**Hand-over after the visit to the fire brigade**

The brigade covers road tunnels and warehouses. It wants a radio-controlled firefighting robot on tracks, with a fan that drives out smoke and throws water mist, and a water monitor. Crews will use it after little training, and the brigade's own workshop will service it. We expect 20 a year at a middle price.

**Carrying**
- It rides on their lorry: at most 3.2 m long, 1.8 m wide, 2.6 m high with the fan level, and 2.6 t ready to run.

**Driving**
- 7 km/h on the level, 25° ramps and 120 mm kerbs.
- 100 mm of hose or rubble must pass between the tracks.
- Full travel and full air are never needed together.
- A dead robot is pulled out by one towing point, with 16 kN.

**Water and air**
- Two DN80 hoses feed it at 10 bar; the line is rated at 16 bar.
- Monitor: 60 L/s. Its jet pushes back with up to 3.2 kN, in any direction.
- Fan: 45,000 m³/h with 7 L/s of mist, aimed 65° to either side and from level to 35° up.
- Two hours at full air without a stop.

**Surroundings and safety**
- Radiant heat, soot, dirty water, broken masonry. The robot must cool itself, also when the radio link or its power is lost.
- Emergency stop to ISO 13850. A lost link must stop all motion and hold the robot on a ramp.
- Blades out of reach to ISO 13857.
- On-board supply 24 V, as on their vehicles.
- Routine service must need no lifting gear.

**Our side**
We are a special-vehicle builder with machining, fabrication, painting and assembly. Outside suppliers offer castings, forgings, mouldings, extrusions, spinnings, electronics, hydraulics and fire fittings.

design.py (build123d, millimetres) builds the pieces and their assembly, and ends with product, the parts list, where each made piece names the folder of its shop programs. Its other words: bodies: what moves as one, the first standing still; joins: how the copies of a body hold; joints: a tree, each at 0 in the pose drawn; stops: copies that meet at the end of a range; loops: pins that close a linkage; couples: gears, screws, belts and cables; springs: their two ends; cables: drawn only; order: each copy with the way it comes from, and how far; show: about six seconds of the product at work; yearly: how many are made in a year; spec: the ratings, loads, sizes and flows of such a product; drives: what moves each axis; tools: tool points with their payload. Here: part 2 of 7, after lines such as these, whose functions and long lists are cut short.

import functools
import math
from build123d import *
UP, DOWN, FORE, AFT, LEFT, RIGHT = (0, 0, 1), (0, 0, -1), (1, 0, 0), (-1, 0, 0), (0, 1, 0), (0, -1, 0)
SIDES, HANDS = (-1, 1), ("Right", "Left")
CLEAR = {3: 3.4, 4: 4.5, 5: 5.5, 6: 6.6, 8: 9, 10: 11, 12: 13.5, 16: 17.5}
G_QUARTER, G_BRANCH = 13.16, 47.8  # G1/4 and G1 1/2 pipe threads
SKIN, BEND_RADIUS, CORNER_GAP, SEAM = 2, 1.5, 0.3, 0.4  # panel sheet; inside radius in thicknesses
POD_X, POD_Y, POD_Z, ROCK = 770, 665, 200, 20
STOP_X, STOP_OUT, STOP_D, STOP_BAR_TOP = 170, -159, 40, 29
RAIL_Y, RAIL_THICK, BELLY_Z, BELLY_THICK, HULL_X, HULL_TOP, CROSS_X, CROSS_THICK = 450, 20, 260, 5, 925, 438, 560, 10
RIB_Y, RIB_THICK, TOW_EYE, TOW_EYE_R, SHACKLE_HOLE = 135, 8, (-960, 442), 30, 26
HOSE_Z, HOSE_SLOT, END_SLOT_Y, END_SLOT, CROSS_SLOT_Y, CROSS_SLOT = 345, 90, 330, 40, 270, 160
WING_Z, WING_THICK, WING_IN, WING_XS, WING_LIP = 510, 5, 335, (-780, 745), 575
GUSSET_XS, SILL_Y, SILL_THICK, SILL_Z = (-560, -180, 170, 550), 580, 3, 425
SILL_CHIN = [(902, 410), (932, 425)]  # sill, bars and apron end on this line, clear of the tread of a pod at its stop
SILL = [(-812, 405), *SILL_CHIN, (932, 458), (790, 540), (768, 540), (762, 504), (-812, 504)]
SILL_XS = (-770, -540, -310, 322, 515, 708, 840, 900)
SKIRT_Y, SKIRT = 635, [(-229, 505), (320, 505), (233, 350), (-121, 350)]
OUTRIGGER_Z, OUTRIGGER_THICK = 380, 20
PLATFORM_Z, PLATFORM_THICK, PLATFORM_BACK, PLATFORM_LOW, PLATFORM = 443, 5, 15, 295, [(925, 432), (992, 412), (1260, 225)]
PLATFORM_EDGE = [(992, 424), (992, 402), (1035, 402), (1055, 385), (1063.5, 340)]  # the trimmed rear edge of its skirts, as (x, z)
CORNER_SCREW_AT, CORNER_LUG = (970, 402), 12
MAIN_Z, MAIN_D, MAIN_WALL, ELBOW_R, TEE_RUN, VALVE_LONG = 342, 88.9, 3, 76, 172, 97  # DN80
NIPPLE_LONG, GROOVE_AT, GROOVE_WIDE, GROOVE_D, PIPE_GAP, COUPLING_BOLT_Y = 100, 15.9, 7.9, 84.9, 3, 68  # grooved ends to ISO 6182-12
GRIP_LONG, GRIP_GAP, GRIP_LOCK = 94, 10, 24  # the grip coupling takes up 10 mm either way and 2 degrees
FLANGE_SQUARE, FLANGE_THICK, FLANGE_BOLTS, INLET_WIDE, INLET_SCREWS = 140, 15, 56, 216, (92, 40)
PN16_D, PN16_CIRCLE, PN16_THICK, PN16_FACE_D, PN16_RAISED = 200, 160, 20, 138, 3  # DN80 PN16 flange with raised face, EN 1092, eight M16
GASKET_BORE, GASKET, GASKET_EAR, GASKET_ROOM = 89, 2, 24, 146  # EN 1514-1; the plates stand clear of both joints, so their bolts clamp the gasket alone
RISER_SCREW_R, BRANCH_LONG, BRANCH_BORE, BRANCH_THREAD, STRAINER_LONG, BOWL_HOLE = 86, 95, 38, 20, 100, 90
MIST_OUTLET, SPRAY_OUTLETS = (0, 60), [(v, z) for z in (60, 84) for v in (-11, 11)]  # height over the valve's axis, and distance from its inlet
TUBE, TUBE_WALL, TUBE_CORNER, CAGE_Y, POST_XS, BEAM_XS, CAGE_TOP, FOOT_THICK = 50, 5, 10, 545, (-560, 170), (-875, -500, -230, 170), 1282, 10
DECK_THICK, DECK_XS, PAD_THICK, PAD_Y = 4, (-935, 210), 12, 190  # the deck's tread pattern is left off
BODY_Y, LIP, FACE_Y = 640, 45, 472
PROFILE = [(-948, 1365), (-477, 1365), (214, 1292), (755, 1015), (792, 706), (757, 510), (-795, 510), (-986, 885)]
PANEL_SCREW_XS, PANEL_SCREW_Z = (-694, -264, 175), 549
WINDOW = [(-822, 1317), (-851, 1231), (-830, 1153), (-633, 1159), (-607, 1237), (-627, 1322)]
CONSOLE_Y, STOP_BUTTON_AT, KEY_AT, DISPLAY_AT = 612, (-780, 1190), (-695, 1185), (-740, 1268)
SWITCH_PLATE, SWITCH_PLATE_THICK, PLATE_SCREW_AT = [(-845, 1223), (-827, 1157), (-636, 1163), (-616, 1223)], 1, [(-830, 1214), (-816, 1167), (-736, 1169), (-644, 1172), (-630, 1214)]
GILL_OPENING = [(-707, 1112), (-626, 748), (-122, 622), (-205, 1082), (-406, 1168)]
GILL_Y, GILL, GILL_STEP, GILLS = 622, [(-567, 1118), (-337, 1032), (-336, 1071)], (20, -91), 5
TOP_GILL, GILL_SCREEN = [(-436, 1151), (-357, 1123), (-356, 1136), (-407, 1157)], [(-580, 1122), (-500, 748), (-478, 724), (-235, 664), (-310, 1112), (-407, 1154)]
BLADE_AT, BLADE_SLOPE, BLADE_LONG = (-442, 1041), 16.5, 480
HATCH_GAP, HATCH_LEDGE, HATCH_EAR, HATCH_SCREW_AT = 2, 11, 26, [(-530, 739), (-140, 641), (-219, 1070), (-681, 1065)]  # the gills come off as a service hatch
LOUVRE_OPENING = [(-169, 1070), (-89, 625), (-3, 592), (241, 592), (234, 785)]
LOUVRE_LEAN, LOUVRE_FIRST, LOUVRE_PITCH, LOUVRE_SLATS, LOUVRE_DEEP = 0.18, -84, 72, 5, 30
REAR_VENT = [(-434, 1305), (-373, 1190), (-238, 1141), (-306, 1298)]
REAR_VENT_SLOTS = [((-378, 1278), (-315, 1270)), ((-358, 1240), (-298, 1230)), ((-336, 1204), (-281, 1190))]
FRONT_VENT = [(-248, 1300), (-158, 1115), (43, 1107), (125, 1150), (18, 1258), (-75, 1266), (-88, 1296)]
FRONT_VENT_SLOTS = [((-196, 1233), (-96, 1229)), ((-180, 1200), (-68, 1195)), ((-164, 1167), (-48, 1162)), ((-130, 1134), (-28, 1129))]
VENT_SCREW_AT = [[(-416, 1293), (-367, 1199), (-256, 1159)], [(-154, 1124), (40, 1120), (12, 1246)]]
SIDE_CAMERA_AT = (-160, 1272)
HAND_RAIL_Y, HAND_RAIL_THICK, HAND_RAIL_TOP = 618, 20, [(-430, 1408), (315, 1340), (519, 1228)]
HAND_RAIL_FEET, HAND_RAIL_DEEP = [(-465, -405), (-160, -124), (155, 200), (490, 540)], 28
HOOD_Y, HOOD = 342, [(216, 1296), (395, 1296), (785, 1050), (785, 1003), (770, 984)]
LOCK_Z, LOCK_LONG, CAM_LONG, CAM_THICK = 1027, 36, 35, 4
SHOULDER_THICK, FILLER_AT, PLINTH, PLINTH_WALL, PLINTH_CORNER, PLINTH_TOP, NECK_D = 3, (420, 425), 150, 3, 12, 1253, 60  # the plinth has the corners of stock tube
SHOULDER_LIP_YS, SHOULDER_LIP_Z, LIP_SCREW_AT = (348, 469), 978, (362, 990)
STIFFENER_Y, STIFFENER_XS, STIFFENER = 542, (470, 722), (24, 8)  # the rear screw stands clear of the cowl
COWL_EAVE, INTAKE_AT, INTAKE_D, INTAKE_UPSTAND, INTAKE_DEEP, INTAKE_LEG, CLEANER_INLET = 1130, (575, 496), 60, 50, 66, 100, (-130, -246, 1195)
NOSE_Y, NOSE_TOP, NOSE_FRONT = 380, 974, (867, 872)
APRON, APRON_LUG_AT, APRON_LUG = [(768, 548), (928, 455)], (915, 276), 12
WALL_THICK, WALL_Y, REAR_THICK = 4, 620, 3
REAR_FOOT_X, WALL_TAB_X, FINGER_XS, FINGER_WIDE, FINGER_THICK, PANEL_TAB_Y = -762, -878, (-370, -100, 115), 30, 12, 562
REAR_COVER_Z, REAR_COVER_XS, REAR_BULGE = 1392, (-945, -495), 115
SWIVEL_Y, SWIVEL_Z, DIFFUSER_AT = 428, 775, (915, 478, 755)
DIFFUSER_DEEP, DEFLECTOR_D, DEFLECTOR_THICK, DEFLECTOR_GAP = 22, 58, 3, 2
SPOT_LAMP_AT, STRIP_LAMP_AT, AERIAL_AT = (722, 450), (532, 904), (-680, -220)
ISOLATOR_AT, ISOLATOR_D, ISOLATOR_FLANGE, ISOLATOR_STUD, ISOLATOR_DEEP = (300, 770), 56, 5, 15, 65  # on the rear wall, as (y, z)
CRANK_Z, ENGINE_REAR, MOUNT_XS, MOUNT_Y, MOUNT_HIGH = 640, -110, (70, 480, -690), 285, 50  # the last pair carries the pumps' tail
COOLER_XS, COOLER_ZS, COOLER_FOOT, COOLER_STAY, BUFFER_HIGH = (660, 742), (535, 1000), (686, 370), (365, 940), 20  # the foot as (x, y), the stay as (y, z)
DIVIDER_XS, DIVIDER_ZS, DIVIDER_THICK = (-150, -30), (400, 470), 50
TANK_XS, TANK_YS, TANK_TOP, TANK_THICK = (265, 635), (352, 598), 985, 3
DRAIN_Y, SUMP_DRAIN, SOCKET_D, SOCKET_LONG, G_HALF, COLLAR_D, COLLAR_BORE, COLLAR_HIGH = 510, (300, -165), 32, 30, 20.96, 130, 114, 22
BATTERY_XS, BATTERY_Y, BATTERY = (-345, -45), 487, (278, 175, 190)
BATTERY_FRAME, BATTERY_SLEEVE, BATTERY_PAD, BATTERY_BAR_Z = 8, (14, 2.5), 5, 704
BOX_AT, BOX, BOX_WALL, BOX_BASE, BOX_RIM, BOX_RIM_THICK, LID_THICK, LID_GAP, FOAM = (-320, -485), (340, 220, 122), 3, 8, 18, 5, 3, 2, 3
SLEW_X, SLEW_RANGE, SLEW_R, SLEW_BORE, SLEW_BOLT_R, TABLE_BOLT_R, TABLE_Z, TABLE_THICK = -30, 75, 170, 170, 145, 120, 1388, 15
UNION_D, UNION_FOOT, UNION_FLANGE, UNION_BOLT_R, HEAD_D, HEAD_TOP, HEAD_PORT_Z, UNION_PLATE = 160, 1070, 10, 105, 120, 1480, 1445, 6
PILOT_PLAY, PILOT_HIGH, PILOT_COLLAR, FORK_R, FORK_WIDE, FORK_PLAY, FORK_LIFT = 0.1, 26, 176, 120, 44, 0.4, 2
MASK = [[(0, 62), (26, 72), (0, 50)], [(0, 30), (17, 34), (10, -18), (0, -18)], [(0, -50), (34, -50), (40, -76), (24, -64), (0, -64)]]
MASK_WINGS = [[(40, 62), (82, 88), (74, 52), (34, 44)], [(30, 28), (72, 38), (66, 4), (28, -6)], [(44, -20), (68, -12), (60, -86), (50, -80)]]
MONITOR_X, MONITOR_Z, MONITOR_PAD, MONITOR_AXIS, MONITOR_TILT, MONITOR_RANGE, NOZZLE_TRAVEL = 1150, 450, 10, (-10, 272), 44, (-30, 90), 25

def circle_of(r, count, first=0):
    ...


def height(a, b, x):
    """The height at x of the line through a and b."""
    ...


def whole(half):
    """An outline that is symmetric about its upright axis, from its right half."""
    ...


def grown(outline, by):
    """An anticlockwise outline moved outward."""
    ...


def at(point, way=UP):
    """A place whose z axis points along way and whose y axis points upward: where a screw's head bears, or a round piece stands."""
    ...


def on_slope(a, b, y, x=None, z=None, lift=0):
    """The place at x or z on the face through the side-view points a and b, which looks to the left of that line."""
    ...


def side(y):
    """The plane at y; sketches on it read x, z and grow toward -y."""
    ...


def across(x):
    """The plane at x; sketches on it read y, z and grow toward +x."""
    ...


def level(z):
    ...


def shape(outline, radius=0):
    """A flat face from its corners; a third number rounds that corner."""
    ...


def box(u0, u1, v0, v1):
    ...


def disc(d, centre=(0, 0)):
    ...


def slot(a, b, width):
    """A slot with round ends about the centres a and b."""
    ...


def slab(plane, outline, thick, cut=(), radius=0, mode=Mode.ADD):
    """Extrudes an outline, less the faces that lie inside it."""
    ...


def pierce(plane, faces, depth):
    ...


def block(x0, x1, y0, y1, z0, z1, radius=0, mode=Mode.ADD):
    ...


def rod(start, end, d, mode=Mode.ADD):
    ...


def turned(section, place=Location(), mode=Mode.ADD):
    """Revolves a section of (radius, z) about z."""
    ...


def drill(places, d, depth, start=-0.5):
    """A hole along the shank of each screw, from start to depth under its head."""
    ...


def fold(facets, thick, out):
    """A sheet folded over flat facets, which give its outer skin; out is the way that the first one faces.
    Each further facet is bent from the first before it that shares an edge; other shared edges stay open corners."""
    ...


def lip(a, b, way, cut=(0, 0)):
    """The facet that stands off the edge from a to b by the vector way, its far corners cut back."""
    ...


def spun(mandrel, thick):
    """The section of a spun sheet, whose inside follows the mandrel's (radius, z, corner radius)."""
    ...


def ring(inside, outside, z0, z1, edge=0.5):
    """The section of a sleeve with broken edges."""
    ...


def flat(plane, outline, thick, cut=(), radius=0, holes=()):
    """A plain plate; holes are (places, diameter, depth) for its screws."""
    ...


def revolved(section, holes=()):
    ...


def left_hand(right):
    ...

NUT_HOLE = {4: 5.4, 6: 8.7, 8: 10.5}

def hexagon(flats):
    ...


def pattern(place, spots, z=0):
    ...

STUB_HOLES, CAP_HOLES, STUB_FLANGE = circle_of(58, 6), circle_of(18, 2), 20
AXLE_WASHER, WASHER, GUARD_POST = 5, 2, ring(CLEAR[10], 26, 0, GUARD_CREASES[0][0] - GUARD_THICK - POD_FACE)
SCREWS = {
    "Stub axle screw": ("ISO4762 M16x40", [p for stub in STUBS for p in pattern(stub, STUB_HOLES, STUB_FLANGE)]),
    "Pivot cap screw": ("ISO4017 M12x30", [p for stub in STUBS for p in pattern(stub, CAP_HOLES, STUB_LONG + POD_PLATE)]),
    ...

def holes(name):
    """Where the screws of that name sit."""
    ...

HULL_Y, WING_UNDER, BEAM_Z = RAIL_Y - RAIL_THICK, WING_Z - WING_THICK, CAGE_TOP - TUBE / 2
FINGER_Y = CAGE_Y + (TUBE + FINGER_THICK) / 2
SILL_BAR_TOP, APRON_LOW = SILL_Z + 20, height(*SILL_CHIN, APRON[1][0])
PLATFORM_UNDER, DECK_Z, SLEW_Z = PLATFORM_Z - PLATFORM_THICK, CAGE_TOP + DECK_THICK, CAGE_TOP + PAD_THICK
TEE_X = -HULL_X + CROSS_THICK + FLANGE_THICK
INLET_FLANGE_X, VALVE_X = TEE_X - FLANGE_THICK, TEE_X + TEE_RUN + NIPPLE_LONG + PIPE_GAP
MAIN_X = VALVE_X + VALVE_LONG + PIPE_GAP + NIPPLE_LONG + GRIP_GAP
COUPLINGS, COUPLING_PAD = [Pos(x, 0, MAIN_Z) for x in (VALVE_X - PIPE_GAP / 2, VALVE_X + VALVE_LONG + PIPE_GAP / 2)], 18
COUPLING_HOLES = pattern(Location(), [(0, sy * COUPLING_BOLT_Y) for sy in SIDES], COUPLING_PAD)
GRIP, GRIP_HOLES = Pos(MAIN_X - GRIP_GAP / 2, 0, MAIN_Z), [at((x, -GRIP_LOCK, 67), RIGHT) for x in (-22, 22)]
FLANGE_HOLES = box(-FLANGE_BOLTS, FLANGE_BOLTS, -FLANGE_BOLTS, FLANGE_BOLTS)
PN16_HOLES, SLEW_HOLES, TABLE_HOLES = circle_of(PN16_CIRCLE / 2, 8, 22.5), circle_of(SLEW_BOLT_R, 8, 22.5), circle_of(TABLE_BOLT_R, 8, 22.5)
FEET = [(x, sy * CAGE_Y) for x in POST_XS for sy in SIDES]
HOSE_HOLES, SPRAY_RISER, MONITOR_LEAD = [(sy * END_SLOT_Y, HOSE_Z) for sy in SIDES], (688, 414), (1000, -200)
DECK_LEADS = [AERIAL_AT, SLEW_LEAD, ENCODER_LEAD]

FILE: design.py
MONITOR, HANGER_YS = Pos(MONITOR_X, 0, MONITOR_Z), [sy * y for sy in SIDES for y in (420, 448)]
RISER, PAD_TOP, BREECH_X, BRANCH_X = Pos(MONITOR_X, 0, MAIN_Z + ELBOW_R), PLATFORM_Z + MONITOR_PAD, INLET_FLANGE_X - GASKET, TEE_X + TEE_RUN / 2
RISER_THICK, RISER_HIGH, MONITOR_FACE = PLATFORM_UNDER - MAIN_Z - ELBOW_R, PAD_TOP - MAIN_Z - ELBOW_R, PAD_TOP + GASKET - MONITOR_Z
INLET_HOLES, RISER_HOLES = [(sx * INLET_SCREWS[0], sz * INLET_SCREWS[1]) for sx in SIDES for sz in SIDES], circle_of(RISER_SCREW_R, 4, 45)
STRAINERS = [at((BRANCH_X, sy * (BRANCH_LONG - BRANCH_THREAD), MAIN_Z), (0, sy, 0)) for sy in SIDES]


def on_skirt(sy, x, z):
    """A place on one of the platform's slanted skirts."""
    (x0, y0), (x1, y1) = PLATFORM[1:]
    return at((x, sy * height(*PLATFORM[1:], x), z), (y0 - y1, sy * (x1 - x0), 0))


DIVIDERS, DIVIDER_HOLES = [at((sum(DIVIDER_XS) / 2, sy * HULL_Y, sum(DIVIDER_ZS) / 2), (0, -sy, 0)) for sy in SIDES], [(-40, 22), (40, 22)]
COOLER_FEET, DRAINS = ([Pos(x, sy * y, WING_Z) for sy in SIDES] for x, y in (COOLER_FOOT, (sum(TANK_XS) / 2, DRAIN_Y)))
SPRAY_NOZZLES, SPRAY_THREAD = [on_skirt(sy, 1165, 375) for sy in SIDES], 20  # the hose's nut goes on the thread behind the skirt
PLATFORM_TRIMS = [on_skirt(sy, PLATFORM[1][0], PLATFORM_Z) * Pos(0, 0, -PLATFORM_THICK / 2) * Rot(0, 90 + 90 * sy, 0) for sy in SIDES]
SCREWS |= {
    "Sill screw": ("ISO7380 M6x10", [at((x, sy * SILL_Y, SILL_Z), (0, sy, 0)) for sy in SIDES for x in SILL_XS]),
    "Skirt screw": ("ISO7380 M6x12", [at((x, sy * (SKIRT_Y - 24), WING_Z)) for sy in SIDES for x in (-110, 45, 250)]),
    "Panel screw": ("ISO7380 M8x16", [at((x, sy * BODY_Y, PANEL_SCREW_Z), (0, sy, 0)) for sy in SIDES for x in PANEL_SCREW_XS]),
    "Cage bolt": ("ISO4017 M12x30", [at((x + dx, y, WING_Z + FOOT_THICK)) for x, y in FEET for dx in (-48, 48)]),
    "Platform bolt": ("ISO4017 M12x25", [at((HULL_X - CROSS_THICK, sy * y, z), AFT) for sy in SIDES for y in (105, 230) for z in (315, 405)]),
    "Tray screw": ("ISO7380 M6x12", [*(on_skirt(sy, 1110, 316) for sy in SIDES), *(at((PLATFORM[2][0], sy * 110, 316), FORE) for sy in SIDES)]),
    "Front camera screw": ("ISO7380 M5x10", [at((PLATFORM[2][0] + 4, sy * 52, 405), FORE) for sy in SIDES]),
    "Monitor bolt": ("ISO4017 M16x55", pattern(MONITOR, PN16_HOLES, MONITOR_FACE + PN16_THICK)),
    "Riser screw": ("ISO4762 M10x35", pattern(at(RISER.position, DOWN), RISER_HOLES, WASHER)),
    "Corner screw": ("ISO7380 M8x16", [at((CORNER_SCREW_AT[0], sy * CORNER_SCREW_AT[1], PLATFORM_Z)) for sy in SIDES]),
    "Inlet flange screw": ("ISO4762 M10x25", pattern(at((-HULL_X, 0, MAIN_Z), AFT), INLET_HOLES)),
    "Breech bolt": ("ISO4762 M12x35", pattern(at((BREECH_X - FLANGE_THICK, 0, MAIN_Z), AFT), FLANGE_HOLES)),
    "Coupling bolt": ("ISO4762 M10x35", [coupling * p for coupling in COUPLINGS for p in COUPLING_HOLES]),
    "Grip screw": ("ISO4762 M10x45", [GRIP * p for p in GRIP_HOLES]),
    "Tail cover screw": ("ISO7380 M6x10", [at((x, sy * (RAIL_Y - RAIL_THICK / 2), HULL_TOP + SKIN)) for sy in SIDES for x in (-905, -835)]),
    "Apron screw": ("ISO7380 M8x12", [on_slope(*APRON, sy * (RAIL_Y - RAIL_THICK / 2), x=x) for sy in SIDES for x in (875, 905)]),
    "Apron lug screw": ("ISO7380 M6x12", [on_slope(*APRON, sy * APRON_LUG_AT[1], x=APRON_LUG_AT[0]) for sy in SIDES]),
    "Deck screw": ("ISO7380 M5x10", [at((x, sy * CAGE_Y, DECK_Z)) for sy in SIDES for x in (-860, -620, -340, -60)]),
    "Shoulder screw": ("ISO7380 M5x12", [at((BEAM_XS[-1], sy * y, DECK_Z + SHOULDER_THICK)) for sy in SIDES for y in (468, 505)]),
    "Rear cover screw": ("ISO7380 M6x10", [at((REAR_COVER_XS[1] + 62, sy * y, DECK_Z + SKIN)) for sy in SIDES for y in (200, 470)]),
    "Slewing drive bolt": ("ISO4017 M12x30", pattern(at((SLEW_X, 0, CAGE_TOP), DOWN), SLEW_HOLES)),
    "Union screw": ("ISO4762 M10x20", pattern(at((SLEW_X, 0, CAGE_TOP - UNION_FLANGE), DOWN), circle_of(UNION_BOLT_R, 4, 45))),
    "Hanger screw": ("ISO4762 M5x10", [at((x, y, CAGE_TOP - TUBE - 5), DOWN) for y in HANGER_YS for x in BEAM_XS[1:3]]),
    "Front wall screw": ("ISO4017 M8x16", [at((728, sy * y, WING_Z + WALL_THICK)) for sy in SIDES for y in (470, 555)]),
    "Rear foot screw": ("ISO4017 M8x16", [at((REAR_FOOT_X, sy * y, WING_Z + REAR_THICK)) for sy in SIDES for y in (480, 550)]),
    "Wall tab screw": ("ISO4762 M6x12", [at((WALL_TAB_X, sy * CAGE_Y, CAGE_TOP - TUBE - WALL_THICK), DOWN) for sy in SIDES]),
    "Apron lip screw": ("ISO7380 M6x10", [at((APRON[1][0], sy * y, (APRON_LOW + SILL_BAR_TOP) / 2), FORE) for sy in SIDES for y in (475, 555)]),
    "Divider screw": ("ISO4762 M8x65", [p for divider in DIVIDERS for p in pattern(divider, DIVIDER_HOLES, DIVIDER_THICK)]),
    "Tank screw": ("ISO4017 M8x16", [at((x, sy * y, WING_Z + 4)) for sy in SIDES for x in (TANK_XS[0] - 16, TANK_XS[1] + 16) for y in (385, 470)]),
    "Battery bolt": ("ISO4762 M8x200", [at((sum(BATTERY_XS) / 2 + k * (BATTERY_XS[1] - BATTERY_XS[0] + 8), BATTERY_Y, BATTERY_BAR_Z + 4)) for k in (-1, 0, 1)]),
    "Control box screw": ("ISO4762 M5x14", [at((BOX_AT[0] + u, BOX_AT[1] + sy * (BOX[1] + BOX_RIM) / 2, WING_Z + BOX_BASE)) for sy, half in zip(SIDES, (120, 155)) for u in (-half, half)]),
    "Valve block screw": ("ISO4017 M8x20", [at((x, y, WING_Z + 8)) for x in (-110, 70) for y in (-470, -555)]),
}


def own_side(name, sy):
    return [p for p in holes(name) if p.position.Y * sy > 0]


def make_rail():
    """Drawn as the right one; the left is the same plate. Its rear end is a towing eye."""
    tail, low, high = TOW_EYE[0] - TOW_EYE_R, TOW_EYE[1] - TOW_EYE_R, TOW_EYE[1] + TOW_EYE_R
    ear = [(-HULL_X - 2, high, 28), (tail, high, 28), (tail, low, 28), (-HULL_X, low - 15, 10)]
    slope = lambda x: on_slope(*APRON, 0, x=x, lift=-SKIN).position
    lobe = lambda x: [(x - 170, BELLY_Z), (x - 85, 112, 50), (x + 85, 112, 50), (x + HULL_X - POD_X, BELLY_Z)]
    outline = [*((-p[0], *p[1:]) for p in reversed(lobe(POD_X))), *lobe(POD_X), (HULL_X, slope(HULL_X + 1).Z), (height(*(tuple(slope(x))[::-2] for x in (800, 900)), WING_UNDER), WING_UNDER),
               (WING_XS[0], WING_UNDER), (WING_XS[0] - 10, HULL_TOP), (-HULL_X - 2, HULL_TOP), *ear]
    return flat(side(-HULL_Y), outline, RAIL_THICK, [disc(SHACKLE_HOLE, TOW_EYE)],
                holes=[(own_side("Stub axle screw", -1), 16, STUB_FLANGE + RAIL_THICK + 1), (own_side("Tail cover screw", -1), 6, 16), (own_side("Apron screw", -1), 8, 19),
                       (own_side("Divider screw", -1), 8, DIVIDER_THICK + RAIL_THICK + 1)])


def hull_wall(cut, above=(), below=()):
    """An end plate, with a notch in its upper or its lower edge."""
    outline = [(-HULL_Y, BELLY_Z + BELLY_THICK), *below, (HULL_Y, BELLY_Z + BELLY_THICK), (HULL_Y, HULL_TOP), *above, (-HULL_Y, HULL_TOP)]
    return flat(across(0), outline, CROSS_THICK, [*(slot((y - END_SLOT / 2, z), (y + END_SLOT / 2, z), HOSE_SLOT) for y, z in HOSE_HOLES), *cut])


def in_front_view(name, d):
    return [disc(d, (p.position.Y, p.position.Z)) for p in holes(name)]


def make_cross_plate():
    """One stands on each side of the main."""
    outline = [(-HULL_Y, BELLY_Z + BELLY_THICK), (-85, BELLY_Z + BELLY_THICK), (-85, HULL_TOP), (-HULL_Y, HULL_TOP)]
    return flat(across(0), outline, CROSS_THICK, [slot((-CROSS_SLOT_Y - CROSS_SLOT / 2, HOSE_Z), (CROSS_SLOT / 2 - CROSS_SLOT_Y, HOSE_Z), HOSE_SLOT)])


def make_front_plate():
    return hull_wall(in_front_view("Platform bolt", CLEAR[12]), above=[(52, HULL_TOP), (52, MAIN_Z - 52, 40), (-52, MAIN_Z - 52, 40), (-52, HULL_TOP)])


def make_rear_plate():
    """The breech reaches through its notch to the inlet flange."""
    half, floor = GASKET_ROOM / 2, BELLY_Z + BELLY_THICK
    return hull_wall(in_front_view("Inlet flange screw", CLEAR[10]), below=[(-half, floor), (-half, MAIN_Z + half, 16), (half, MAIN_Z + half, 16), (half, floor)])


def make_belly():
    """The strainers' bowls are unscrewed through it."""
    bowls = [disc(BOWL_HOLE, (BRANCH_X, (p * Pos(0, 0, STRAINER_LONG / 2)).position.Y)) for p in STRAINERS]
    return flat(level(BELLY_Z), box(-HULL_X, HULL_X, -HULL_Y, HULL_Y), BELLY_THICK, [disc(SOCKET_D + 0.4, SUMP_DRAIN), *bowls, *(disc(30, (x, y)) for x in (-740, 0, 740) for y in (-250, 250))])


def wing(sy):
    x0, x1 = WING_XS
    edge = [(x0, sy * (BODY_Y - SKIN), WING_UNDER), (x1, sy * (BODY_Y - SKIN), WING_UNDER)]
    with BuildPart() as floor:
        fold([[*edge, (x1, sy * WING_IN, WING_UNDER), (x0, sy * WING_IN, WING_UNDER)], lip(*edge, (0, 0, WING_LIP - WING_UNDER))], WING_THICK, DOWN)
        drill(own_side("Cage bolt", sy), CLEAR[12], 20)
        drill(own_side("Skirt screw", sy), CLEAR[6], 8)
        drill([p for name in ("Panel screw", "Front wall screw", "Rear foot screw", "Tank screw", "Valve block screw") for p in own_side(name, sy)], NUT_HOLE[8], 14)
        drill([COOLER_FEET[sy > 0]], NUT_HOLE[8], 6)
        drill([DRAINS[sy > 0]], SOCKET_D + 14, 6)
        if sy > 0:
            drill(holes("Battery bolt"), CLEAR[8], 205)
        else:
            drill(holes("Control box screw"), 5, 14)
            drill(holes("Node screw"), 4, 10)
        drill([at((SPRAY_RISER[0], sy * SPRAY_RISER[1], WING_Z))], 24, 6)
    return floor.part


def make_right_wing():
    return wing(-1)


def make_left_wing():
    return wing(1)


def make_gusset():
    edge = SILL_Y - SILL_THICK - 6
    return flat(across(-4), [(RAIL_Y, 330), (edge, SILL_Z - 15), (edge, WING_UNDER), (RAIL_Y, WING_UNDER)], 8)


def make_sill_bar():
    rear, front = SILL_XS[0] - 20, SILL_XS[-1] + 18
    outline = [(rear, SILL_CHIN[0][1]), SILL_CHIN[0], (front, height(*SILL_CHIN, front)), (front, SILL_BAR_TOP), (rear, SILL_BAR_TOP)]
    return flat(side(3), outline, 6, [disc(6, (x, SILL_Z)) for x in SILL_XS])


def make_apron_bar():
    """Closes the corner between rail and sill bar, behind the apron's lip."""
    half = (SILL_Y - SILL_THICK - RAIL_Y) / 2
    spots = [(p.position.Y - RAIL_Y - half, p.position.Z) for p in own_side("Apron lip screw", 1)]
    return flat(across(-4), box(-half, half, APRON_LOW, SILL_BAR_TOP), 8, [disc(6, spot) for spot in spots])

def make_apron_lug():
    """Stands on the front plate, under the apron's edge"""
    under = [(p.position.X, p.position.Z) for x in (HULL_X + 1, HULL_X - 30) for p in [on_slope(*APRON, 0, x=x, lift=-SKIN)]]
    back = HULL_X - CROSS_THICK
    outline = [*under, (under[1][0], HULL_TOP), (back, HULL_TOP - 25), (back, HULL_TOP), (under[0][0], HULL_TOP)]
    return flat(side(APRON_LUG / 2), outline, APRON_LUG, holes=[([on_slope(*APRON, 0, x=APRON_LUG_AT[0])], 6, 16)])


def make_outrigger():
    y = POD_Y + STOP_OUT - RAIL_Y
    return flat(level(OUTRIGGER_Z), whole([(STOP_X + 24, 0), (STOP_X + 24, y + 24)]), OUTRIGGER_THICK, [disc(CLEAR[12], (x, y)) for x in (-STOP_X, STOP_X)], radius=4)


def make_engine_bearer():
    return flat(level(WING_UNDER - 15), whole([(50, MOUNT_Y - 45), (75, HULL_Y)]), 15, [disc(12, (0, MOUNT_Y))])


def make_hull_rib():
    """Carries the monitor's reaction from the front plate to the cross plate."""
    rear, front, floor = CROSS_X + CROSS_THICK / 2, HULL_X - CROSS_THICK, BELLY_Z + BELLY_THICK
    return flat(side(RIB_THICK / 2), [(rear, floor), (front, floor), (front, HULL_TOP), (front - 30, HULL_TOP), (rear, floor + 70)], RIB_THICK)


def riser_opening(screw_hole):
    """Room for the riser's hub and the monitor's bolts, and the holes of the screws that hold the riser."""
    top = Pos(MONITOR_X, 0, PAD_TOP)
    drill([top], GASKET_ROOM, MONITOR_PAD + PLATFORM_THICK + 1)
    pierce(Plane(top).offset(-MONITOR_PAD - PLATFORM_THICK), [slot(Vector(spot) * 0.8, spot, CLEAR[16] + 1.5) for spot in PN16_HOLES], MONITOR_PAD + PLATFORM_THICK + 1)
    drill(holes("Riser screw"), screw_hole, WASHER + RISER_HIGH + 1)


def make_platform():
    top = [(x, y, PLATFORM_Z) for x, y in [*((x, -y) for x, y in PLATFORM), *reversed(PLATFORM)]]
    drop = PLATFORM_LOW - PLATFORM_Z
    skirt = lambda sy: [(x, sy * height(*PLATFORM[1:], x), z) for x, z in
                        [(PLATFORM[1][0], PLATFORM_Z), (PLATFORM[2][0], PLATFORM_Z), (PLATFORM[2][0], PLATFORM_LOW), (1072, PLATFORM_LOW), (1055, 385), (1035, 402), (PLATFORM[1][0], 402)]]
    with BuildPart() as platform:
        fold([top, lip(top[2], top[3], (0, 0, drop)), skirt(-1), skirt(1)], PLATFORM_THICK, UP)
        riser_opening(CLEAR[10])
        drill([at((*MONITOR_LEAD, PLATFORM_Z))], 24, 6)
        drill(holes("Corner screw"), CLEAR[8], 6)
        drill(holes("Tray screw"), CLEAR[6], 6)
        drill(holes("Front camera screw"), 5, 10)
        drill([at((PLATFORM[2][0], 0, 405), FORE)], 14, 6)
        drill(SPRAY_NOZZLES, G_QUARTER, 6)
    return platform.part


def make_platform_trim():
    """Lies between a skirt's rear edge and the hoses of a front pod at its upper stop; x runs forward along the skirt, and z = 0 is the middle of its sheet."""
    stretch, half = math.dist(*PLATFORM[1:]) / (PLATFORM[2][0] - PLATFORM[1][0]), PLATFORM_THICK / 2
    edge = [((x - PLATFORM[1][0]) * stretch, z - PLATFORM_Z) for x, z in PLATFORM_EDGE]
    with BuildPart() as trim:
        slab(level(-half - 2), spun(edge, 2)[::-1], PLATFORM_THICK + 4)
        for z in (-half - 2, half):
            slab(level(z), spun(edge, -8), 2)
    return trim.part


def make_platform_back():
    outline = whole([(0, MAIN_Z + 55), (55, MAIN_Z + 55), (55, 292), (256, 292), (256, PLATFORM_UNDER)])
    return flat(across(HULL_X), [p for p in outline if p[0]], PLATFORM_BACK, in_front_view("Platform bolt", 12))


def make_platform_rib():
    return flat(side(RIB_THICK / 2), [(HULL_X + PLATFORM_BACK, 300), (1240, 400), (1240, PLATFORM_UNDER), (HULL_X + PLATFORM_BACK, PLATFORM_UNDER)], RIB_THICK)


def make_splash_tray():
    edge = grown([(1080, -height(*PLATFORM[1:], 1080)), (PLATFORM[2][0], -PLATFORM[2][1]), PLATFORM[2], (1080, height(*PLATFORM[1:], 1080))], -PLATFORM_THICK)
    floor = [(x, y, PLATFORM_LOW - 6) for x, y in edge]
    with BuildPart() as tray:
        fold([floor, *(lip(floor[k], floor[k + 1], (0, 0, 42)) for k in range(3))], 3, DOWN)
        drill(holes("Tray screw"), NUT_HOLE[6], 10)
    return tray.part


def make_monitor_pad():
    with BuildPart() as pad:
        block(MONITOR_X - 106, MONITOR_X + 104, -135, 135, PLATFORM_Z, PAD_TOP, 8)
        riser_opening(10)
    return pad.part


def make_corner_lug():
    """Welded to the front plate, under a rear corner of the platform"""
    x = CORNER_SCREW_AT[0]
    return flat(level(PLATFORM_UNDER - CORNER_LUG), [(HULL_X, -24), (x + 13, -12, 8), (x + 13, 12, 8), (HULL_X, 24)], CORNER_LUG, [disc(8, (x, 0))])


def square_tube(plane, start, end, size=TUBE, wall=TUBE_WALL, corner=TUBE_CORNER):
    half = size / 2
    slab(plane.offset(start), shape(box(-half, half, -half, half), corner), end - start, [shape(box(wall - half, half - wall, wall - half, half - wall), corner - wall)])


POST_LONG, CROSS_BEAM_HALF = CAGE_TOP - TUBE - WING_Z - FOOT_THICK, CAGE_Y - TUBE / 2
SIDE_BEAM_XS = (BEAM_XS[0] - TUBE / 2, BEAM_XS[-1] + TUBE / 2)


def make_cage_post():
    with BuildPart() as post:
        square_tube(Plane.XY, 0, POST_LONG)
    return post.part


def make_cage_foot():
    return flat(Plane.XY, box(-64, 64, -40, 40), FOOT_THICK, [disc(CLEAR[12], (x, 0)) for x in (-48, 48)] + [disc(12)], radius=8)


def make_side_beam():
    with BuildPart() as beam:
        square_tube(Plane.YZ, *SIDE_BEAM_XS)
        drill([at((p.position.X, 0, TUBE / 2)) for p in own_side("Deck screw", 1)], 5, 8)
        drill([at((WALL_TAB_X, 0, -TUBE / 2), DOWN)], 6, 8)
    return beam.part


def cross_beam(tapped=(), d=0):
    with BuildPart() as beam:
        square_tube(Plane.ZX, -CROSS_BEAM_HALF, CROSS_BEAM_HALF)
        if tapped:
            drill(tapped, d, 8)
    return beam.part


def make_rear_beam():
    return cross_beam()


def make_hanger_beam():
    return cross_beam([at((0, y, -TUBE / 2), DOWN) for y in HANGER_YS], 5)


def make_front_beam():
    return cross_beam([at((0, p.position.Y, TUBE / 2)) for p in holes("Shoulder screw")], 5)


def make_cage_brace():
    return flat(across(-3), [(0, 0), (-170, 0), (-170, -20), (-20, -170), (0, -170)], 6)


def make_slew_pad():
    return flat(level(CAGE_TOP), box(BEAM_XS[2] - 15, BEAM_XS[3] + 15, -PAD_Y, PAD_Y), PAD_THICK, [disc(PILOT_COLLAR + 1, (SLEW_X, 0))], 20,
                [(holes("Slewing drive bolt"), CLEAR[12], 14), (holes("Union screw"), 10, UNION_FLANGE + PAD_THICK + 1)])


def make_deck():
    x0, x1 = DECK_XS
    y, bay = BODY_Y - 8, BEAM_XS[2] - 25
    notch = [(WINDOW[1][0] - 12, -y), (WINDOW[1][0] - 12, -CAGE_Y - TUBE / 2), (WINDOW[4][0] + 12, -CAGE_Y - TUBE / 2), (WINDOW[4][0] + 12, -y)]
    outline = [(x0, -y), *notch, (x1, -y), (x1, -PAD_Y - 10), (bay, -PAD_Y - 10), (bay, PAD_Y + 10), (x1, PAD_Y + 10), (x1, y), (x0, y)]
    u, v = FINGER_WIDE / 2 + 3, FINGER_THICK / 2 + 3
    fingers = [shape(box(x - u, x + u, sy * FINGER_Y - v, sy * FINGER_Y + v), 3) for sy in SIDES for x in FINGER_XS]
    return flat(level(CAGE_TOP), outline, DECK_THICK, [*(disc(24, spot) for spot in DECK_LEADS), *fingers], 6,
                [(holes("Deck screw") + holes("Shoulder screw"), CLEAR[5], 9), (holes("Rear cover screw"), NUT_HOLE[6], 8)])


MAIN_LONG = MONITOR_X - ELBOW_R - MAIN_X
MAIN_BORE, VALVE_BORE, VALVE_NECK = MAIN_D - 2 * MAIN_WALL, 78, 112
RISER_FLANGE = [(MAIN_BORE / 2, 0), (PN16_D / 2 - 1, 0), (PN16_D / 2, 1), (PN16_D / 2, RISER_THICK - 3), (PN16_D / 2 - 3, RISER_THICK), (PN16_FACE_D / 2 + 1, RISER_THICK),
                (PN16_FACE_D / 2 + 1, RISER_HIGH - 1), (PN16_FACE_D / 2, RISER_HIGH), (MAIN_BORE / 2, RISER_HIGH)]


def make_water_main():
    return flat(Plane.XY, disc(MAIN_D), MAIN_LONG, [disc(MAIN_BORE)])


def make_inlet_flange(stock=0):
    """Its gasket face, at z = 0, has that much stock until it is welded."""
    u, v = INLET_WIDE / 2, FLANGE_SQUARE / 2
    return flat(level(-stock), box(-u, u, -v, v), FLANGE_THICK + stock, [disc(MAIN_BORE), *(disc(12, spot) for spot in FLANGE_HOLES), *(disc(10, spot) for spot in INLET_HOLES)], radius=16)


def grooved_end(end, way):
    """The outside of a grooved pipe end, as (radius, z) from the end inward."""
    near, far = end + way * GROOVE_AT, end + way * (GROOVE_AT + GROOVE_WIDE)
    return [(MAIN_D / 2, end), (MAIN_D / 2, near), (GROOVE_D / 2, near), (GROOVE_D / 2, far), (MAIN_D / 2, far)]


def make_grooved_nipple():
    """z runs from its grooved end."""
    bore = MAIN_D / 2 - 5.5
    return revolved([(bore, 0), *grooved_end(0, 1), (MAIN_D / 2, NIPPLE_LONG), (MAIN_BORE / 2, NIPPLE_LONG), (bore, NIPPLE_LONG - 10)])


def make_coupling_half(hole):
    """Half of a rigid grooved coupling, with its share of the gasket. The nuts are drawn as threads in the lower half"""
    near, far = PIPE_GAP / 2 + GROOVE_AT + 0.3, PIPE_GAP / 2 + GROOVE_AT + GROOVE_WIDE - 0.6
    half = [(MAIN_D / 2, near), (GROOVE_D / 2, near), (GROOVE_D / 2, far), (51, far), (57, near - 4)]
    with BuildPart() as shell_half:
        turned([*half, *((r, -z) for r, z in reversed(half))], at((0, 0, 0), FORE))
        for sy in SIDES:
            block(-13, 13, *sorted((sy * 48, sy * (COUPLING_BOLT_Y + 13))), 0, COUPLING_PAD, 4)
        split(bisect_by=level(0.5))
        drill(COUPLING_HOLES, hole, COUPLING_PAD + 1)
    return shell_half.part


def make_grip_coupling():
    """Seals and grips two plain pipe ends; the screws across its slit are drawn up last, when both flanges of the line are bolted."""
    with BuildPart() as coupling:
        turned(ring(MAIN_D, 111, -GRIP_LONG / 2, GRIP_LONG / 2, 2), at((0, 0, 0), FORE))
        block(-38, 38, -GRIP_LOCK, GRIP_LOCK, 48, 78, 6)
        block(-GRIP_LONG, GRIP_LONG, -4, 4, 47, 80, mode=Mode.SUBTRACT)
        drill(GRIP_HOLES, 10, 2 * GRIP_LOCK + 1)
        drill(GRIP_HOLES, CLEAR[10], GRIP_LOCK)
    return coupling.part


def make_riser_flange():
    """Its hub carries the raised face up through platform and pad."""
    return revolved(RISER_FLANGE, [(pattern(Location(), spots, RISER_THICK), d, RISER_THICK + 1) for spots, d in ((PN16_HOLES, 16), (RISER_HOLES, CLEAR[10]))])


def make_main_seal():
    """The monitor's eight M16 locate it, and at 120 N m press it with 37 MPa between the raised faces."""
    return flat(Plane.XY, disc(PN16_D), GASKET, [disc(GASKET_BORE), *(disc(18, spot) for spot in PN16_HOLES)])


def make_breech_seal():
    """Hangs by its ears on the breech's four M12, which at 80 N m press it with 15 MPa."""
    with BuildPart() as seal:
        with BuildSketch():
            Circle(FLANGE_SQUARE / 2)
            for spot in FLANGE_HOLES:
                add(slot((0, 0), spot, GASKET_EAR))
            with Locations(FLANGE_HOLES):
                Circle(CLEAR[12] / 2, mode=Mode.SUBTRACT)
            Circle(GASKET_BORE / 2, mode=Mode.SUBTRACT)
        extrude(amount=GASKET)
    return seal.part


def make_weld_elbow():
    with BuildPart() as elbow:
        with BuildSketch(Plane.YZ):
            Circle(MAIN_D / 2)
            Circle(MAIN_BORE / 2, mode=Mode.SUBTRACT)
        revolve(axis=Axis((0, 0, ELBOW_R), RIGHT), revolution_arc=90)
    return elbow.part


def make_weld_tee():
    with BuildPart() as tee:
        rod((0, 0, 0), (TEE_RUN, 0, 0), MAIN_D)
        rod((TEE_RUN / 2, -BRANCH_LONG, 0), (TEE_RUN / 2, BRANCH_LONG, 0), G_BRANCH)  # to the sprays on the right, to the mist ring on the left
        rod((0, 0, 0), (TEE_RUN, 0, 0), MAIN_BORE, Mode.SUBTRACT)
        rod((TEE_RUN / 2, -BRANCH_LONG, 0), (TEE_RUN / 2, BRANCH_LONG, 0), BRANCH_BORE, Mode.SUBTRACT)
    return tee.part


def make_breech():
    """Two DN80 hose couplings with check valves, on a square flange; z points aft."""
    half, arms = FLANGE_SQUARE / 2, [((0, 0, 85), (sx * 100, 0, 170), (sx * 100, 0, 250)) for sx in SIDES]
    with BuildPart() as breech:
        slab(Plane.XY, box(-half, half, -half, half), FLANGE_THICK, [disc(CLEAR[12], spot) for spot in FLANGE_HOLES], 16)
        rod((0, -30, 45), (0, -88, 45), 24)  # drain cock
        block(-4, 4, -82, -70, 45, 90)
        for *_, end in arms:
            turned(ring(60, 126, -42, 0, 4), Pos(end))
            turned(ring(60, 108, -60, -40, 2), Pos(end))
        for d, mode in ((92, Mode.ADD), (78, Mode.SUBTRACT)):
            rod((0, 0, 0), arms[0][0], d, mode)
            for arm in arms:
                pipe(arm, d, mode)
    return breech.part


def pipe(nodes, d, mode=Mode.ADD):
    """A cast waterway: straight runs between rounded knees."""
    for a, b in zip(nodes, nodes[1:]):
        rod(a, b, d, mode)
    for knee in nodes[:-1]:
        add(Solid.make_sphere(d / 2 + 1).moved(Location(knee, (20, 10, 130))), mode=mode)


def make_main_valve():
    """x runs from its inlet face."""
    middle = VALVE_LONG / 2
    with BuildPart() as valve:
        turned([(VALVE_BORE / 2, 0), *grooved_end(0, 1), (MAIN_D / 2, middle - 18), (54, middle - 16), (54, middle + 16), (MAIN_D / 2, middle + 18), *grooved_end(VALVE_LONG, -1)[::-1], (VALVE_BORE / 2, VALVE_LONG)], at((0, 0, 0), FORE))
        rod((middle, 0, 48), (middle, 0, VALVE_NECK), 30)
        block(middle - 36, middle + 36, -80, 130, VALVE_NECK, VALVE_NECK + 76, 14)  # actuator with its spring
        rod((middle, 0, -48), (middle, 0, VALVE_NECK + 30), 16.1, Mode.SUBTRACT)
    return valve.part


def make_valve_disc():
    with BuildPart() as flap:
        rod((0, 0, -48), (0, 0, VALVE_NECK + 30), 16)
        with BuildPart(mode=Mode.PRIVATE) as lens:
            Sphere(VALVE_BORE / 2 - 0.1)
            Box(8, 100, 100, mode=Mode.INTERSECT)
        add(lens.part)
    return flap.part


def make_strainer():
    """z runs from its inlet; the basket, of 0.8 mm mesh, comes out downward with the bowl."""
    middle, end = STRAINER_LONG / 2, STRAINER_LONG + BRANCH_THREAD
    with BuildPart() as strainer:
        slab(Plane.XY, hexagon(60), STRAINER_LONG)
        rod((0, 0, STRAINER_LONG), (0, 0, end), G_BRANCH)
        turned([(0, -36), (37, -36, 8), (37, 62, 6), (0, 62)], at((0, 0, middle), RIGHT))
        slab(Plane(at((0, -62, middle), RIGHT)), hexagon(30), 12)
        rod((0, 0, 0), (0, 0, BRANCH_THREAD), G_BRANCH, Mode.SUBTRACT)
        rod((0, 0, 0), (0, 0, end), BRANCH_BORE, Mode.SUBTRACT)
    return strainer.part


def branch_valve(way, outlets, bore):
    """An angle ball valve under its actuator; z runs from its inlet, and the outlets face that way along x."""
    with BuildPart() as valve:
        slab(Plane.XY, hexagon(60), 26)
        block(-45, 45, -32, 30, 26, 100, 4)
        block(-42, 42, 30, 88, 10, 98, 8)
        rod((0, 0, 0), (0, 0, BRANCH_THREAD), G_BRANCH, Mode.SUBTRACT)
        rod((0, 0, 0), (0, 0, 92), BRANCH_BORE, Mode.SUBTRACT)
        for spot in outlets:
            rod((0, *spot), (way * 45, *spot), bore, Mode.SUBTRACT)
    return valve.part


def make_mist_valve():
    return branch_valve(-1, [MIST_OUTLET], 32)


def make_spray_valve():
    """Feeds the robot's own cooling: both diffusers and both track nozzles."""
    return branch_valve(1, SPRAY_OUTLETS, 11)


# ---------------------------------------------------------------- body panels
TOP_EDGE, SLOPE, BROW, CHIN, HAUNCH, BACK = PROFILE[1:3], PROFILE[2:4], PROFILE[3:5], PROFILE[4:6], PROFILE[6:8], [PROFILE[7], PROFILE[0]]
LINING = grown(PROFILE[::-1], -SKIN)[::-1]  # the profile inside the side panel's lips
UNDER_SLOPE, UNDER_HOOD = LINING[2:4], [(p.position.X, p.position.Z) for x in (HOOD[1][0], HOOD[2][0]) for p in [on_slope(*HOOD[1:3], 0, x=x, lift=-SKIN)]]
PANEL_BACK = BODY_Y - SKIN


def on_side(spot, sy, y=BODY_Y, way=1):
    return at((spot[0], sy * y, spot[1]), (0, sy * way, 0))


def in_side(outline, y):
    return [(x, y, z) for x, z in outline]


def strip(line, y0, y1):
    """The facets of a sheet whose side view is that line."""
    return [[(a[0], y0, a[1]), (a[0], y1, a[1]), (b[0], y1, b[1]), (b[0], y0, b[1])] for a, b in zip(line, line[1:])]


def louvre_x(s, z):
    return s - LOUVRE_LEAN * (z - 600)


def mask(plane, size=1):
    """The mask-shaped vent of skirts and cheeks."""
    outlines = [*(whole(half) for half in MASK), *([(way * u, v) for u, v in wing] for wing in MASK_WINGS for way in SIDES)]
    outlines = [[p for p, before, after in zip(o, o[-1:] + o, o[1:] + o[:1]) if p[0] or not p[1] == before[1] == after[1]] for o in outlines]
    pierce(plane, [shape([(u * size, v * size) for u, v in o]) for o in outlines], 5)


LOUVRE_END = LOUVRE_FIRST + LOUVRE_SLATS * LOUVRE_PITCH
STRIP_LAMPS = [on_slope(*BROW, sy * STRIP_LAMP_AT[0], z=STRIP_LAMP_AT[1]) for sy in SIDES]
SPOT_LAMPS = [on_slope(*UNDER_SLOPE, sy * SPOT_LAMP_AT[1], x=SPOT_LAMP_AT[0]) for sy in SIDES]
SWIVELS = [on_slope(*LINING[3:5], sy * SWIVEL_Y, z=SWIVEL_Z) for sy in SIDES]
COOLER_STAYS = [on_slope(*LINING[3:5], sy * COOLER_STAY[0], z=COOLER_STAY[1], lift=-WALL_THICK) * Rot(0, 180, 0) for sy in SIDES]
SIDE_CAMERAS = [on_side(SIDE_CAMERA_AT, sy, BODY_Y + SKIN) for sy in SIDES]
REAR_LAMPS = [on_slope(*LINING[6:8], sy * 470, z=770) for sy in SIDES]
GILL_BLADES = [on_side((BLADE_AT[0] + k * GILL_STEP[0], BLADE_AT[1] + k * GILL_STEP[1]), sy, GILL_Y + SKIN) * Rot(0, 0, sy * BLADE_SLOPE) for sy in SIDES for k in range(GILLS - 1)]
DIFFUSERS, DEFLECTOR_HOLES = [Pos(DIFFUSER_AT[0], sy * DIFFUSER_AT[1], DIFFUSER_AT[2]) for sy in SIDES], circle_of(21, 3)
DEFLECTORS = [p * at((0, 0, -DIFFUSER_DEEP - DEFLECTOR_GAP), DOWN) for p in DIFFUSERS]
DISPLAY, HATCH_SCREWS = on_side(DISPLAY_AT, -1, CONSOLE_Y), [[on_side(spot, sy, GILL_Y + SKIN) for spot in HATCH_SCREW_AT] for sy in SIDES]
ISOLATOR, INTAKE, HOOD_LOCK = on_slope(*LINING[6:8], ISOLATOR_AT[0], z=ISOLATOR_AT[1]), on_slope(*UNDER_SLOPE, INTAKE_AT[1], x=INTAKE_AT[0]), at((HOOD[2][0], 0, LOCK_Z), FORE)
STIFFENERS = [on_slope(*UNDER_SLOPE, sy * STIFFENER_Y, x=sum(STIFFENER_XS) / 2) for sy in SIDES]
STRIP_HOLES, LAMP_HOLES, SPOT_LEADS = [(0, -58), (0, 58)], [(0, -56), (0, 56)], [lamp * Pos(0, 30, 0) for lamp in SPOT_LAMPS]
CAMERA_HOLES, DISPLAY_HOLES, SPOT_HOLES, AERIAL_HOLES = ([(-u, 0), (u, 0)] for u in (30, 66, 12, 20))
SCREWS |= {
    "Vent screw": ("ISO7380 M4x6", [on_side(spot, sy, BODY_Y + SKIN) for sy in SIDES for vent in VENT_SCREW_AT for spot in vent]),
    "Side camera screw": ("ISO7380 M5x10", [p for sy in SIDES for p in pattern(on_side(SIDE_CAMERA_AT, sy, PANEL_BACK, -1), CAMERA_HOLES)]),
    "Hand rail screw": ("ISO7380 M6x16", [on_slope(*(TOP_EDGE if a < SLOPE[0][0] else SLOPE), sy * HAND_RAIL_Y, x=(a + b) / 2, lift=-SKIN) * Rot(180, 0, 0) for sy in SIDES for a, b in HAND_RAIL_FEET]),
    "Slope screw": ("ISO7380 M6x10", [on_slope(*SLOPE, sy * 614, x=x) for sy in SIDES for x in (585, 725)]),
    "Panel top screw": ("ISO7380 M6x16", [on_slope(*TOP_EDGE, sy * FINGER_Y, x=x) for sy in SIDES for x in FINGER_XS]),
    "Face screw": ("ISO7380 M6x10", [p for sy in SIDES for p in (*(on_slope(*BROW, sy * 578, z=z) for z in (985, 765)), *(on_slope(*CHIN, sy * y, z=558) for y in (560, 602)))]),
    "Rear wall screw": ("ISO7380 M6x10", [p for sy in SIDES for p in (*(on_slope(*HAUNCH, sy * 609, z=z) for z in (600, 800)), *(on_slope(*BACK, sy * 609, z=z) for z in (960, 1240)))]),
    "Cover lip screw": ("ISO7380 M6x10", [at((LINING[0][0] + 22, sy * 300, REAR_COVER_Z)) for sy in SIDES]),
    "Hood screw": ("ISO7380 M6x10", [on_slope(*HOOD[1:3], sy * (HOOD_Y - 22), x=x) for sy in SIDES for x in (455, 680)]),
    "Grille screw": ("ISO7380 M4x6", [on_side((NOSE_FRONT[0] - 18, z), sy, NOSE_Y) for sy in SIDES for z in (560, 830)]),
    "Strip lamp screw": ("ISO7380 M4x12", [p for lamp in STRIP_LAMPS for p in pattern(lamp, STRIP_HOLES, 5)]),
    "Rear lamp screw": ("ISO7380 M4x10", [p for lamp in REAR_LAMPS for p in pattern(lamp, LAMP_HOLES, 4)]),
    "Spot lamp screw": ("ISO7380 M5x12", [p for lamp in SPOT_LAMPS for p in pattern(lamp * Pos(0, 0, -SHOULDER_THICK) * Rot(180, 0, 0), SPOT_HOLES)]),
    "Swivel screw": ("ISO7380 M6x16", [p for swivel in SWIVELS for p in pattern(swivel * Pos(0, 0, -WALL_THICK) * Rot(180, 0, 0), [(0, -26), (0, 26)])]),
    "Deflector screw": ("ISO7380 M4x12", [p for deflector in DEFLECTORS for p in pattern(deflector, DEFLECTOR_HOLES, DEFLECTOR_THICK)]),
    "Display screw": ("ISO7380 M4x8", pattern(DISPLAY, DISPLAY_HOLES, 4)),
    "Aerial screw": ("ISO7380 M5x10", pattern(at((*AERIAL_AT, REAR_COVER_Z - SKIN), DOWN), AERIAL_HOLES)),
    "Isolator screw": ("ISO7380 M6x16", pattern(ISOLATOR, [(-42, 0), (42, 0)], ISOLATOR_FLANGE)),
    "Switch plate screw": ("ISO7380 M4x6", [on_side(spot, -1, CONSOLE_Y + SWITCH_PLATE_THICK) for spot in PLATE_SCREW_AT]),
    "Shoulder lip screw": ("ISO7380 M6x12", [on_slope(*LINING[3:5], sy * LIP_SCREW_AT[0], z=LIP_SCREW_AT[1], lift=SHOULDER_THICK) for sy in SIDES]),
    "Stiffener screw": ("ISO7380 M6x12", [on_slope(*UNDER_SLOPE, sy * STIFFENER_Y, x=x) for sy in SIDES for x in STIFFENER_XS]),
    "Cam screw": ("ISO7380 M6x12", [HOOD_LOCK * at((0, 0, -LOCK_LONG - CAM_THICK), DOWN)]),
}


def side_panel(sy):
    edge, inward = in_side(PROFILE, sy * BODY_Y), Vector(0, -sy * LIP, 0)
    brow, chin = (lip(edge[k], edge[k + 1], (0, sy * (FACE_Y - BODY_Y), 0)) for k in (3, 4))
    top = lip(edge[1], edge[2], inward)
    tabs = [(x + dx, sy * y, height(*TOP_EDGE, x + dx)) for x in reversed(FINGER_XS) for dx, y in ((28, BODY_Y - LIP), (16, PANEL_TAB_Y), (-16, PANEL_TAB_Y), (-28, BODY_Y - LIP))]
    with BuildPart() as panel:
        fold([edge, *([*top[:3], *tabs, top[3]] if k == 2 else lip(edge[k - 1], edge[k], inward) for k in (0, 1, 2, 3, 7)), [*brow, brow[0] + inward], chin], SKIN, (0, sy, 0))
        vents = [slot(a, b, 22) for a, b in REAR_VENT_SLOTS + FRONT_VENT_SLOTS]
        pierce(side(sy * PANEL_BACK + SKIN * (sy > 0)), [shape(GILL_OPENING, 5), shape(LOUVRE_OPENING, 5), *vents, *[shape(WINDOW, 5)] * (sy < 0)], SKIN + 1)
        drill(own_side("Panel screw", sy), CLEAR[8], 3)
        drill([p for name in ("Panel top screw", "Slope screw", "Face screw", "Rear wall screw", "Hand rail screw") for p in own_side(name, sy)], CLEAR[6], 3)
        drill(own_side("Vent screw", sy), NUT_HOLE[4], 5)
        drill(own_side("Side camera screw", sy), CLEAR[5], 3)
        drill(own_side("Strip lamp screw", sy), CLEAR[4], 8)
        drill([SIDE_CAMERAS[sy > 0], STRIP_LAMPS[sy > 0]], 12, 5)  # leads
    return panel.part


def make_right_side_panel():
    return side_panel(-1)


def make_left_side_panel():
    return side_panel(1)

def recess(outline, y):
    """A tray behind an opening of the right side panel; its walls stop short of an acute corner, to clear the punch."""
    corners, floor, walls = [Vector(p) for p in in_side(grown(outline, 2), -y)], [], []
    for before, corner, after in zip(corners[-1:] + corners, corners, corners[1:] + corners[:1]):
        acute = (before - corner).get_angle(after - corner) < 75
        floor += [corner + (before - corner).normalized() * 16, corner, corner + (after - corner).normalized() * 16] if acute else [corner]
    for a, b in zip(floor, floor[1:] + floor[:1]):
        walls += [lip(a, b, (0, y - PANEL_BACK, 0), (4, 4))] * ((b - a).length > 17)
    fold([floor, *walls], SKIN, RIGHT)


def gills():
    return [[(x + k * GILL_STEP[0], z + k * GILL_STEP[1]) for x, z in GILL] for k in range(GILLS)]


def make_right_gill_tray():
    """The frame of the hatch: a ledge with an ear for each screw."""
    with BuildPart() as tray:
        recess(GILL_OPENING, GILL_Y)
        with BuildSketch(side(SKIN - GILL_Y)):
            add(shape(grown(GILL_OPENING, -HATCH_LEDGE), 4))
            with Locations(HATCH_SCREW_AT):
                Circle(HATCH_EAR / 2, mode=Mode.SUBTRACT)
        extrude(amount=SKIN, mode=Mode.SUBTRACT)
        drill(HATCH_SCREWS[0], NUT_HOLE[6], 2 * SKIN + 1)
    return tray.part


def make_left_gill_tray():
    return left_hand(make_right_gill_tray())


def make_gill_hatch():
    """Behind the right one lie fuses, air cleaner and oil filter; behind the left one, the batteries."""
    cut = [*(shape(gill, 1.5) for gill in (TOP_GILL, *gills())), *(disc(CLEAR[6], spot) for spot in HATCH_SCREW_AT)]
    return flat(side(SKIN / 2), grown(GILL_OPENING, -HATCH_GAP), SKIN, cut, 5)


def make_hatch_screw():
    with BuildPart() as screw:
        turned([(0, -10), (2.4, -10), (3, -9.4), (3, 0), (10, 0), (10, 9, 1.5), (0, 9)])
        drill(pattern(Location(), circle_of(10.6, 12, 15), 9), 3, 10)
    return screw.part


def make_gill_screen():
    mesh = [disc(7, (a[0] + (b[0] - a[0]) * f, a[1] + (b[1] + (c[1] - b[1]) * g - a[1]) * f))
            for a, b, c in gills() for g, first in ((0.5, 4), (0.18, 12), (0.82, 12)) for f in (k / 18 for k in range(first, 18))]
    return flat(side(SKIN / 2), GILL_SCREEN, SKIN, mesh, 6)


def make_gill_blade():
    half, rise = BLADE_LONG / 2, 11
    foot = SKIN * math.cos(math.atan2(rise, 17))
    with BuildPart() as blade:
        fold([[(-half, 0, foot + rise), (half, 0, foot + rise), (half - 45, way * 17, foot), (45 - half, way * 17, foot)] for way in SIDES], SKIN, UP)
    return blade.part


def make_right_louvre():
    """One sheet folded to a row of leaning slats."""
    rows = [(LOUVRE_FIRST - 18, 0)]
    for k in range(LOUVRE_SLATS):
        rows += [(LOUVRE_FIRST + k * LOUVRE_PITCH, 0), (LOUVRE_FIRST + k * LOUVRE_PITCH + 12, LOUVRE_DEEP)]
    rows += [(LOUVRE_END, 0), (LOUVRE_END + 22, 0)]
    top = lambda s: height((LOUVRE_FIRST, LOUVRE_OPENING[0][1]), (LOUVRE_END, LOUVRE_OPENING[-1][1]), s) + 22
    spot = lambda row, z: (louvre_x(row[0], z), row[1] - PANEL_BACK, z)
    with BuildPart() as louvre:
        fold([[spot(a, WING_LIP + 3), spot(b, WING_LIP + 3), spot(b, top(b[0])), spot(a, top(a[0]))] for a, b in zip(rows, rows[1:])], SKIN, RIGHT)
        for a, b in zip(rows[2::2], rows[3::2]):
            corner, far, head = (Vector(p) for p in (spot(a, 600), spot(b, 600), spot(a, 700)))
            face = Plane(corner, head - corner, (head - corner).cross(far - corner))
            pierce(face, [slot((20, 22), (top(b[0]) - 640, 22), 16)], SKIN + 1)
    return louvre.part


def make_left_louvre():
    return left_hand(make_right_louvre())


def vent(outline, slots, screws, cut=()):
    return flat(side(SKIN / 2), outline, SKIN, [*(slot(a, b, 20) for a, b in slots), *(disc(CLEAR[4], spot) for spot in screws), *cut], 4)


def make_rear_vent():
    return vent(REAR_VENT, REAR_VENT_SLOTS, VENT_SCREW_AT[0])


def make_front_vent():
    x, z = SIDE_CAMERA_AT
    return vent(FRONT_VENT, FRONT_VENT_SLOTS, VENT_SCREW_AT[1], [disc(12, SIDE_CAMERA_AT), *(disc(CLEAR[5], (x + u, z)) for u, _ in CAMERA_HOLES)])


def make_console():
    with BuildPart() as console:
        recess(WINDOW, CONSOLE_Y)
        drill([on_side(spot, -1, CONSOLE_Y) for spot in (STOP_BUTTON_AT, KEY_AT)], 22.3, 3)
        pierce(Plane(DISPLAY).offset(-SKIN), [shape(box(-56, 56, -34, 34), 4)], SKIN + 1)
        drill(holes("Display screw") + holes("Switch plate screw"), NUT_HOLE[4], 8)
    return console.part


def make_switch_plate():
    cut = [*(disc(22.3, spot) for spot in (STOP_BUTTON_AT, KEY_AT)), *(disc(CLEAR[4], spot) for spot in PLATE_SCREW_AT)]
    return flat(side(-CONSOLE_Y), SWITCH_PLATE, SWITCH_PLATE_THICK, cut, 3)


def make_hand_rail():
    ground = lambda x: (x, height(*(TOP_EDGE if x < SLOPE[0][0] else SLOPE), x))
    under = lambda x: (x, height(*(HAND_RAIL_TOP[:2] if x < HAND_RAIL_TOP[1][0] else HAND_RAIL_TOP[1:]), x) - HAND_RAIL_DEEP)
    (a, b), (c, d), (e, f), (g, h) = HAND_RAIL_FEET
    outline = [ground(a), ground(b), under(b + 8), under(c - 6), ground(c), ground(d), under(d + 6), under(e - 6), ground(e), ground(f), under(f + 6), (*under(HAND_RAIL_TOP[1][0] - 8), 20),
               (g, HAND_RAIL_TOP[2][1] - 18, 10), ground(g + 12), ground(h), *((*p, 20) for p in reversed(HAND_RAIL_TOP))]
    feet = [Pos(0, HAND_RAIL_Y, 0) * p for p in own_side("Hand rail screw", -1)]
    return flat(side(HAND_RAIL_THICK / 2), outline, HAND_RAIL_THICK, holes=[(feet, 6, 21)])


def make_sill():
    return flat(side(SILL_THICK / 2), SILL, SILL_THICK, [disc(CLEAR[6], (x, SILL_Z)) for x in SILL_XS], 3)


def make_right_skirt():
    (x0, top), (x1, _), *low = SKIRT
    face = in_side([(x0, top), (x0 + 55, top), (x1 - 50, top), (x1, top), *low], -SKIRT_Y)
    with BuildPart() as skirt:
        fold([face, lip(face[1], face[2], (0, 40, 0), (5, 5)), lip(face[4], face[5], (0, 45, -65), (48, 54)), lip(face[3], face[4], (0, 45, 0), (12, 12)), lip(face[5], face[0], (0, 45, 0), (12, 12))], 3, RIGHT)
        mask(Plane((58, 4 - SKIRT_Y, 428), FORE, RIGHT), 0.68)
        drill(own_side("Skirt screw", -1), NUT_HOLE[6], 9)
    return skirt.part


def make_left_skirt():
    return left_hand(make_right_skirt())
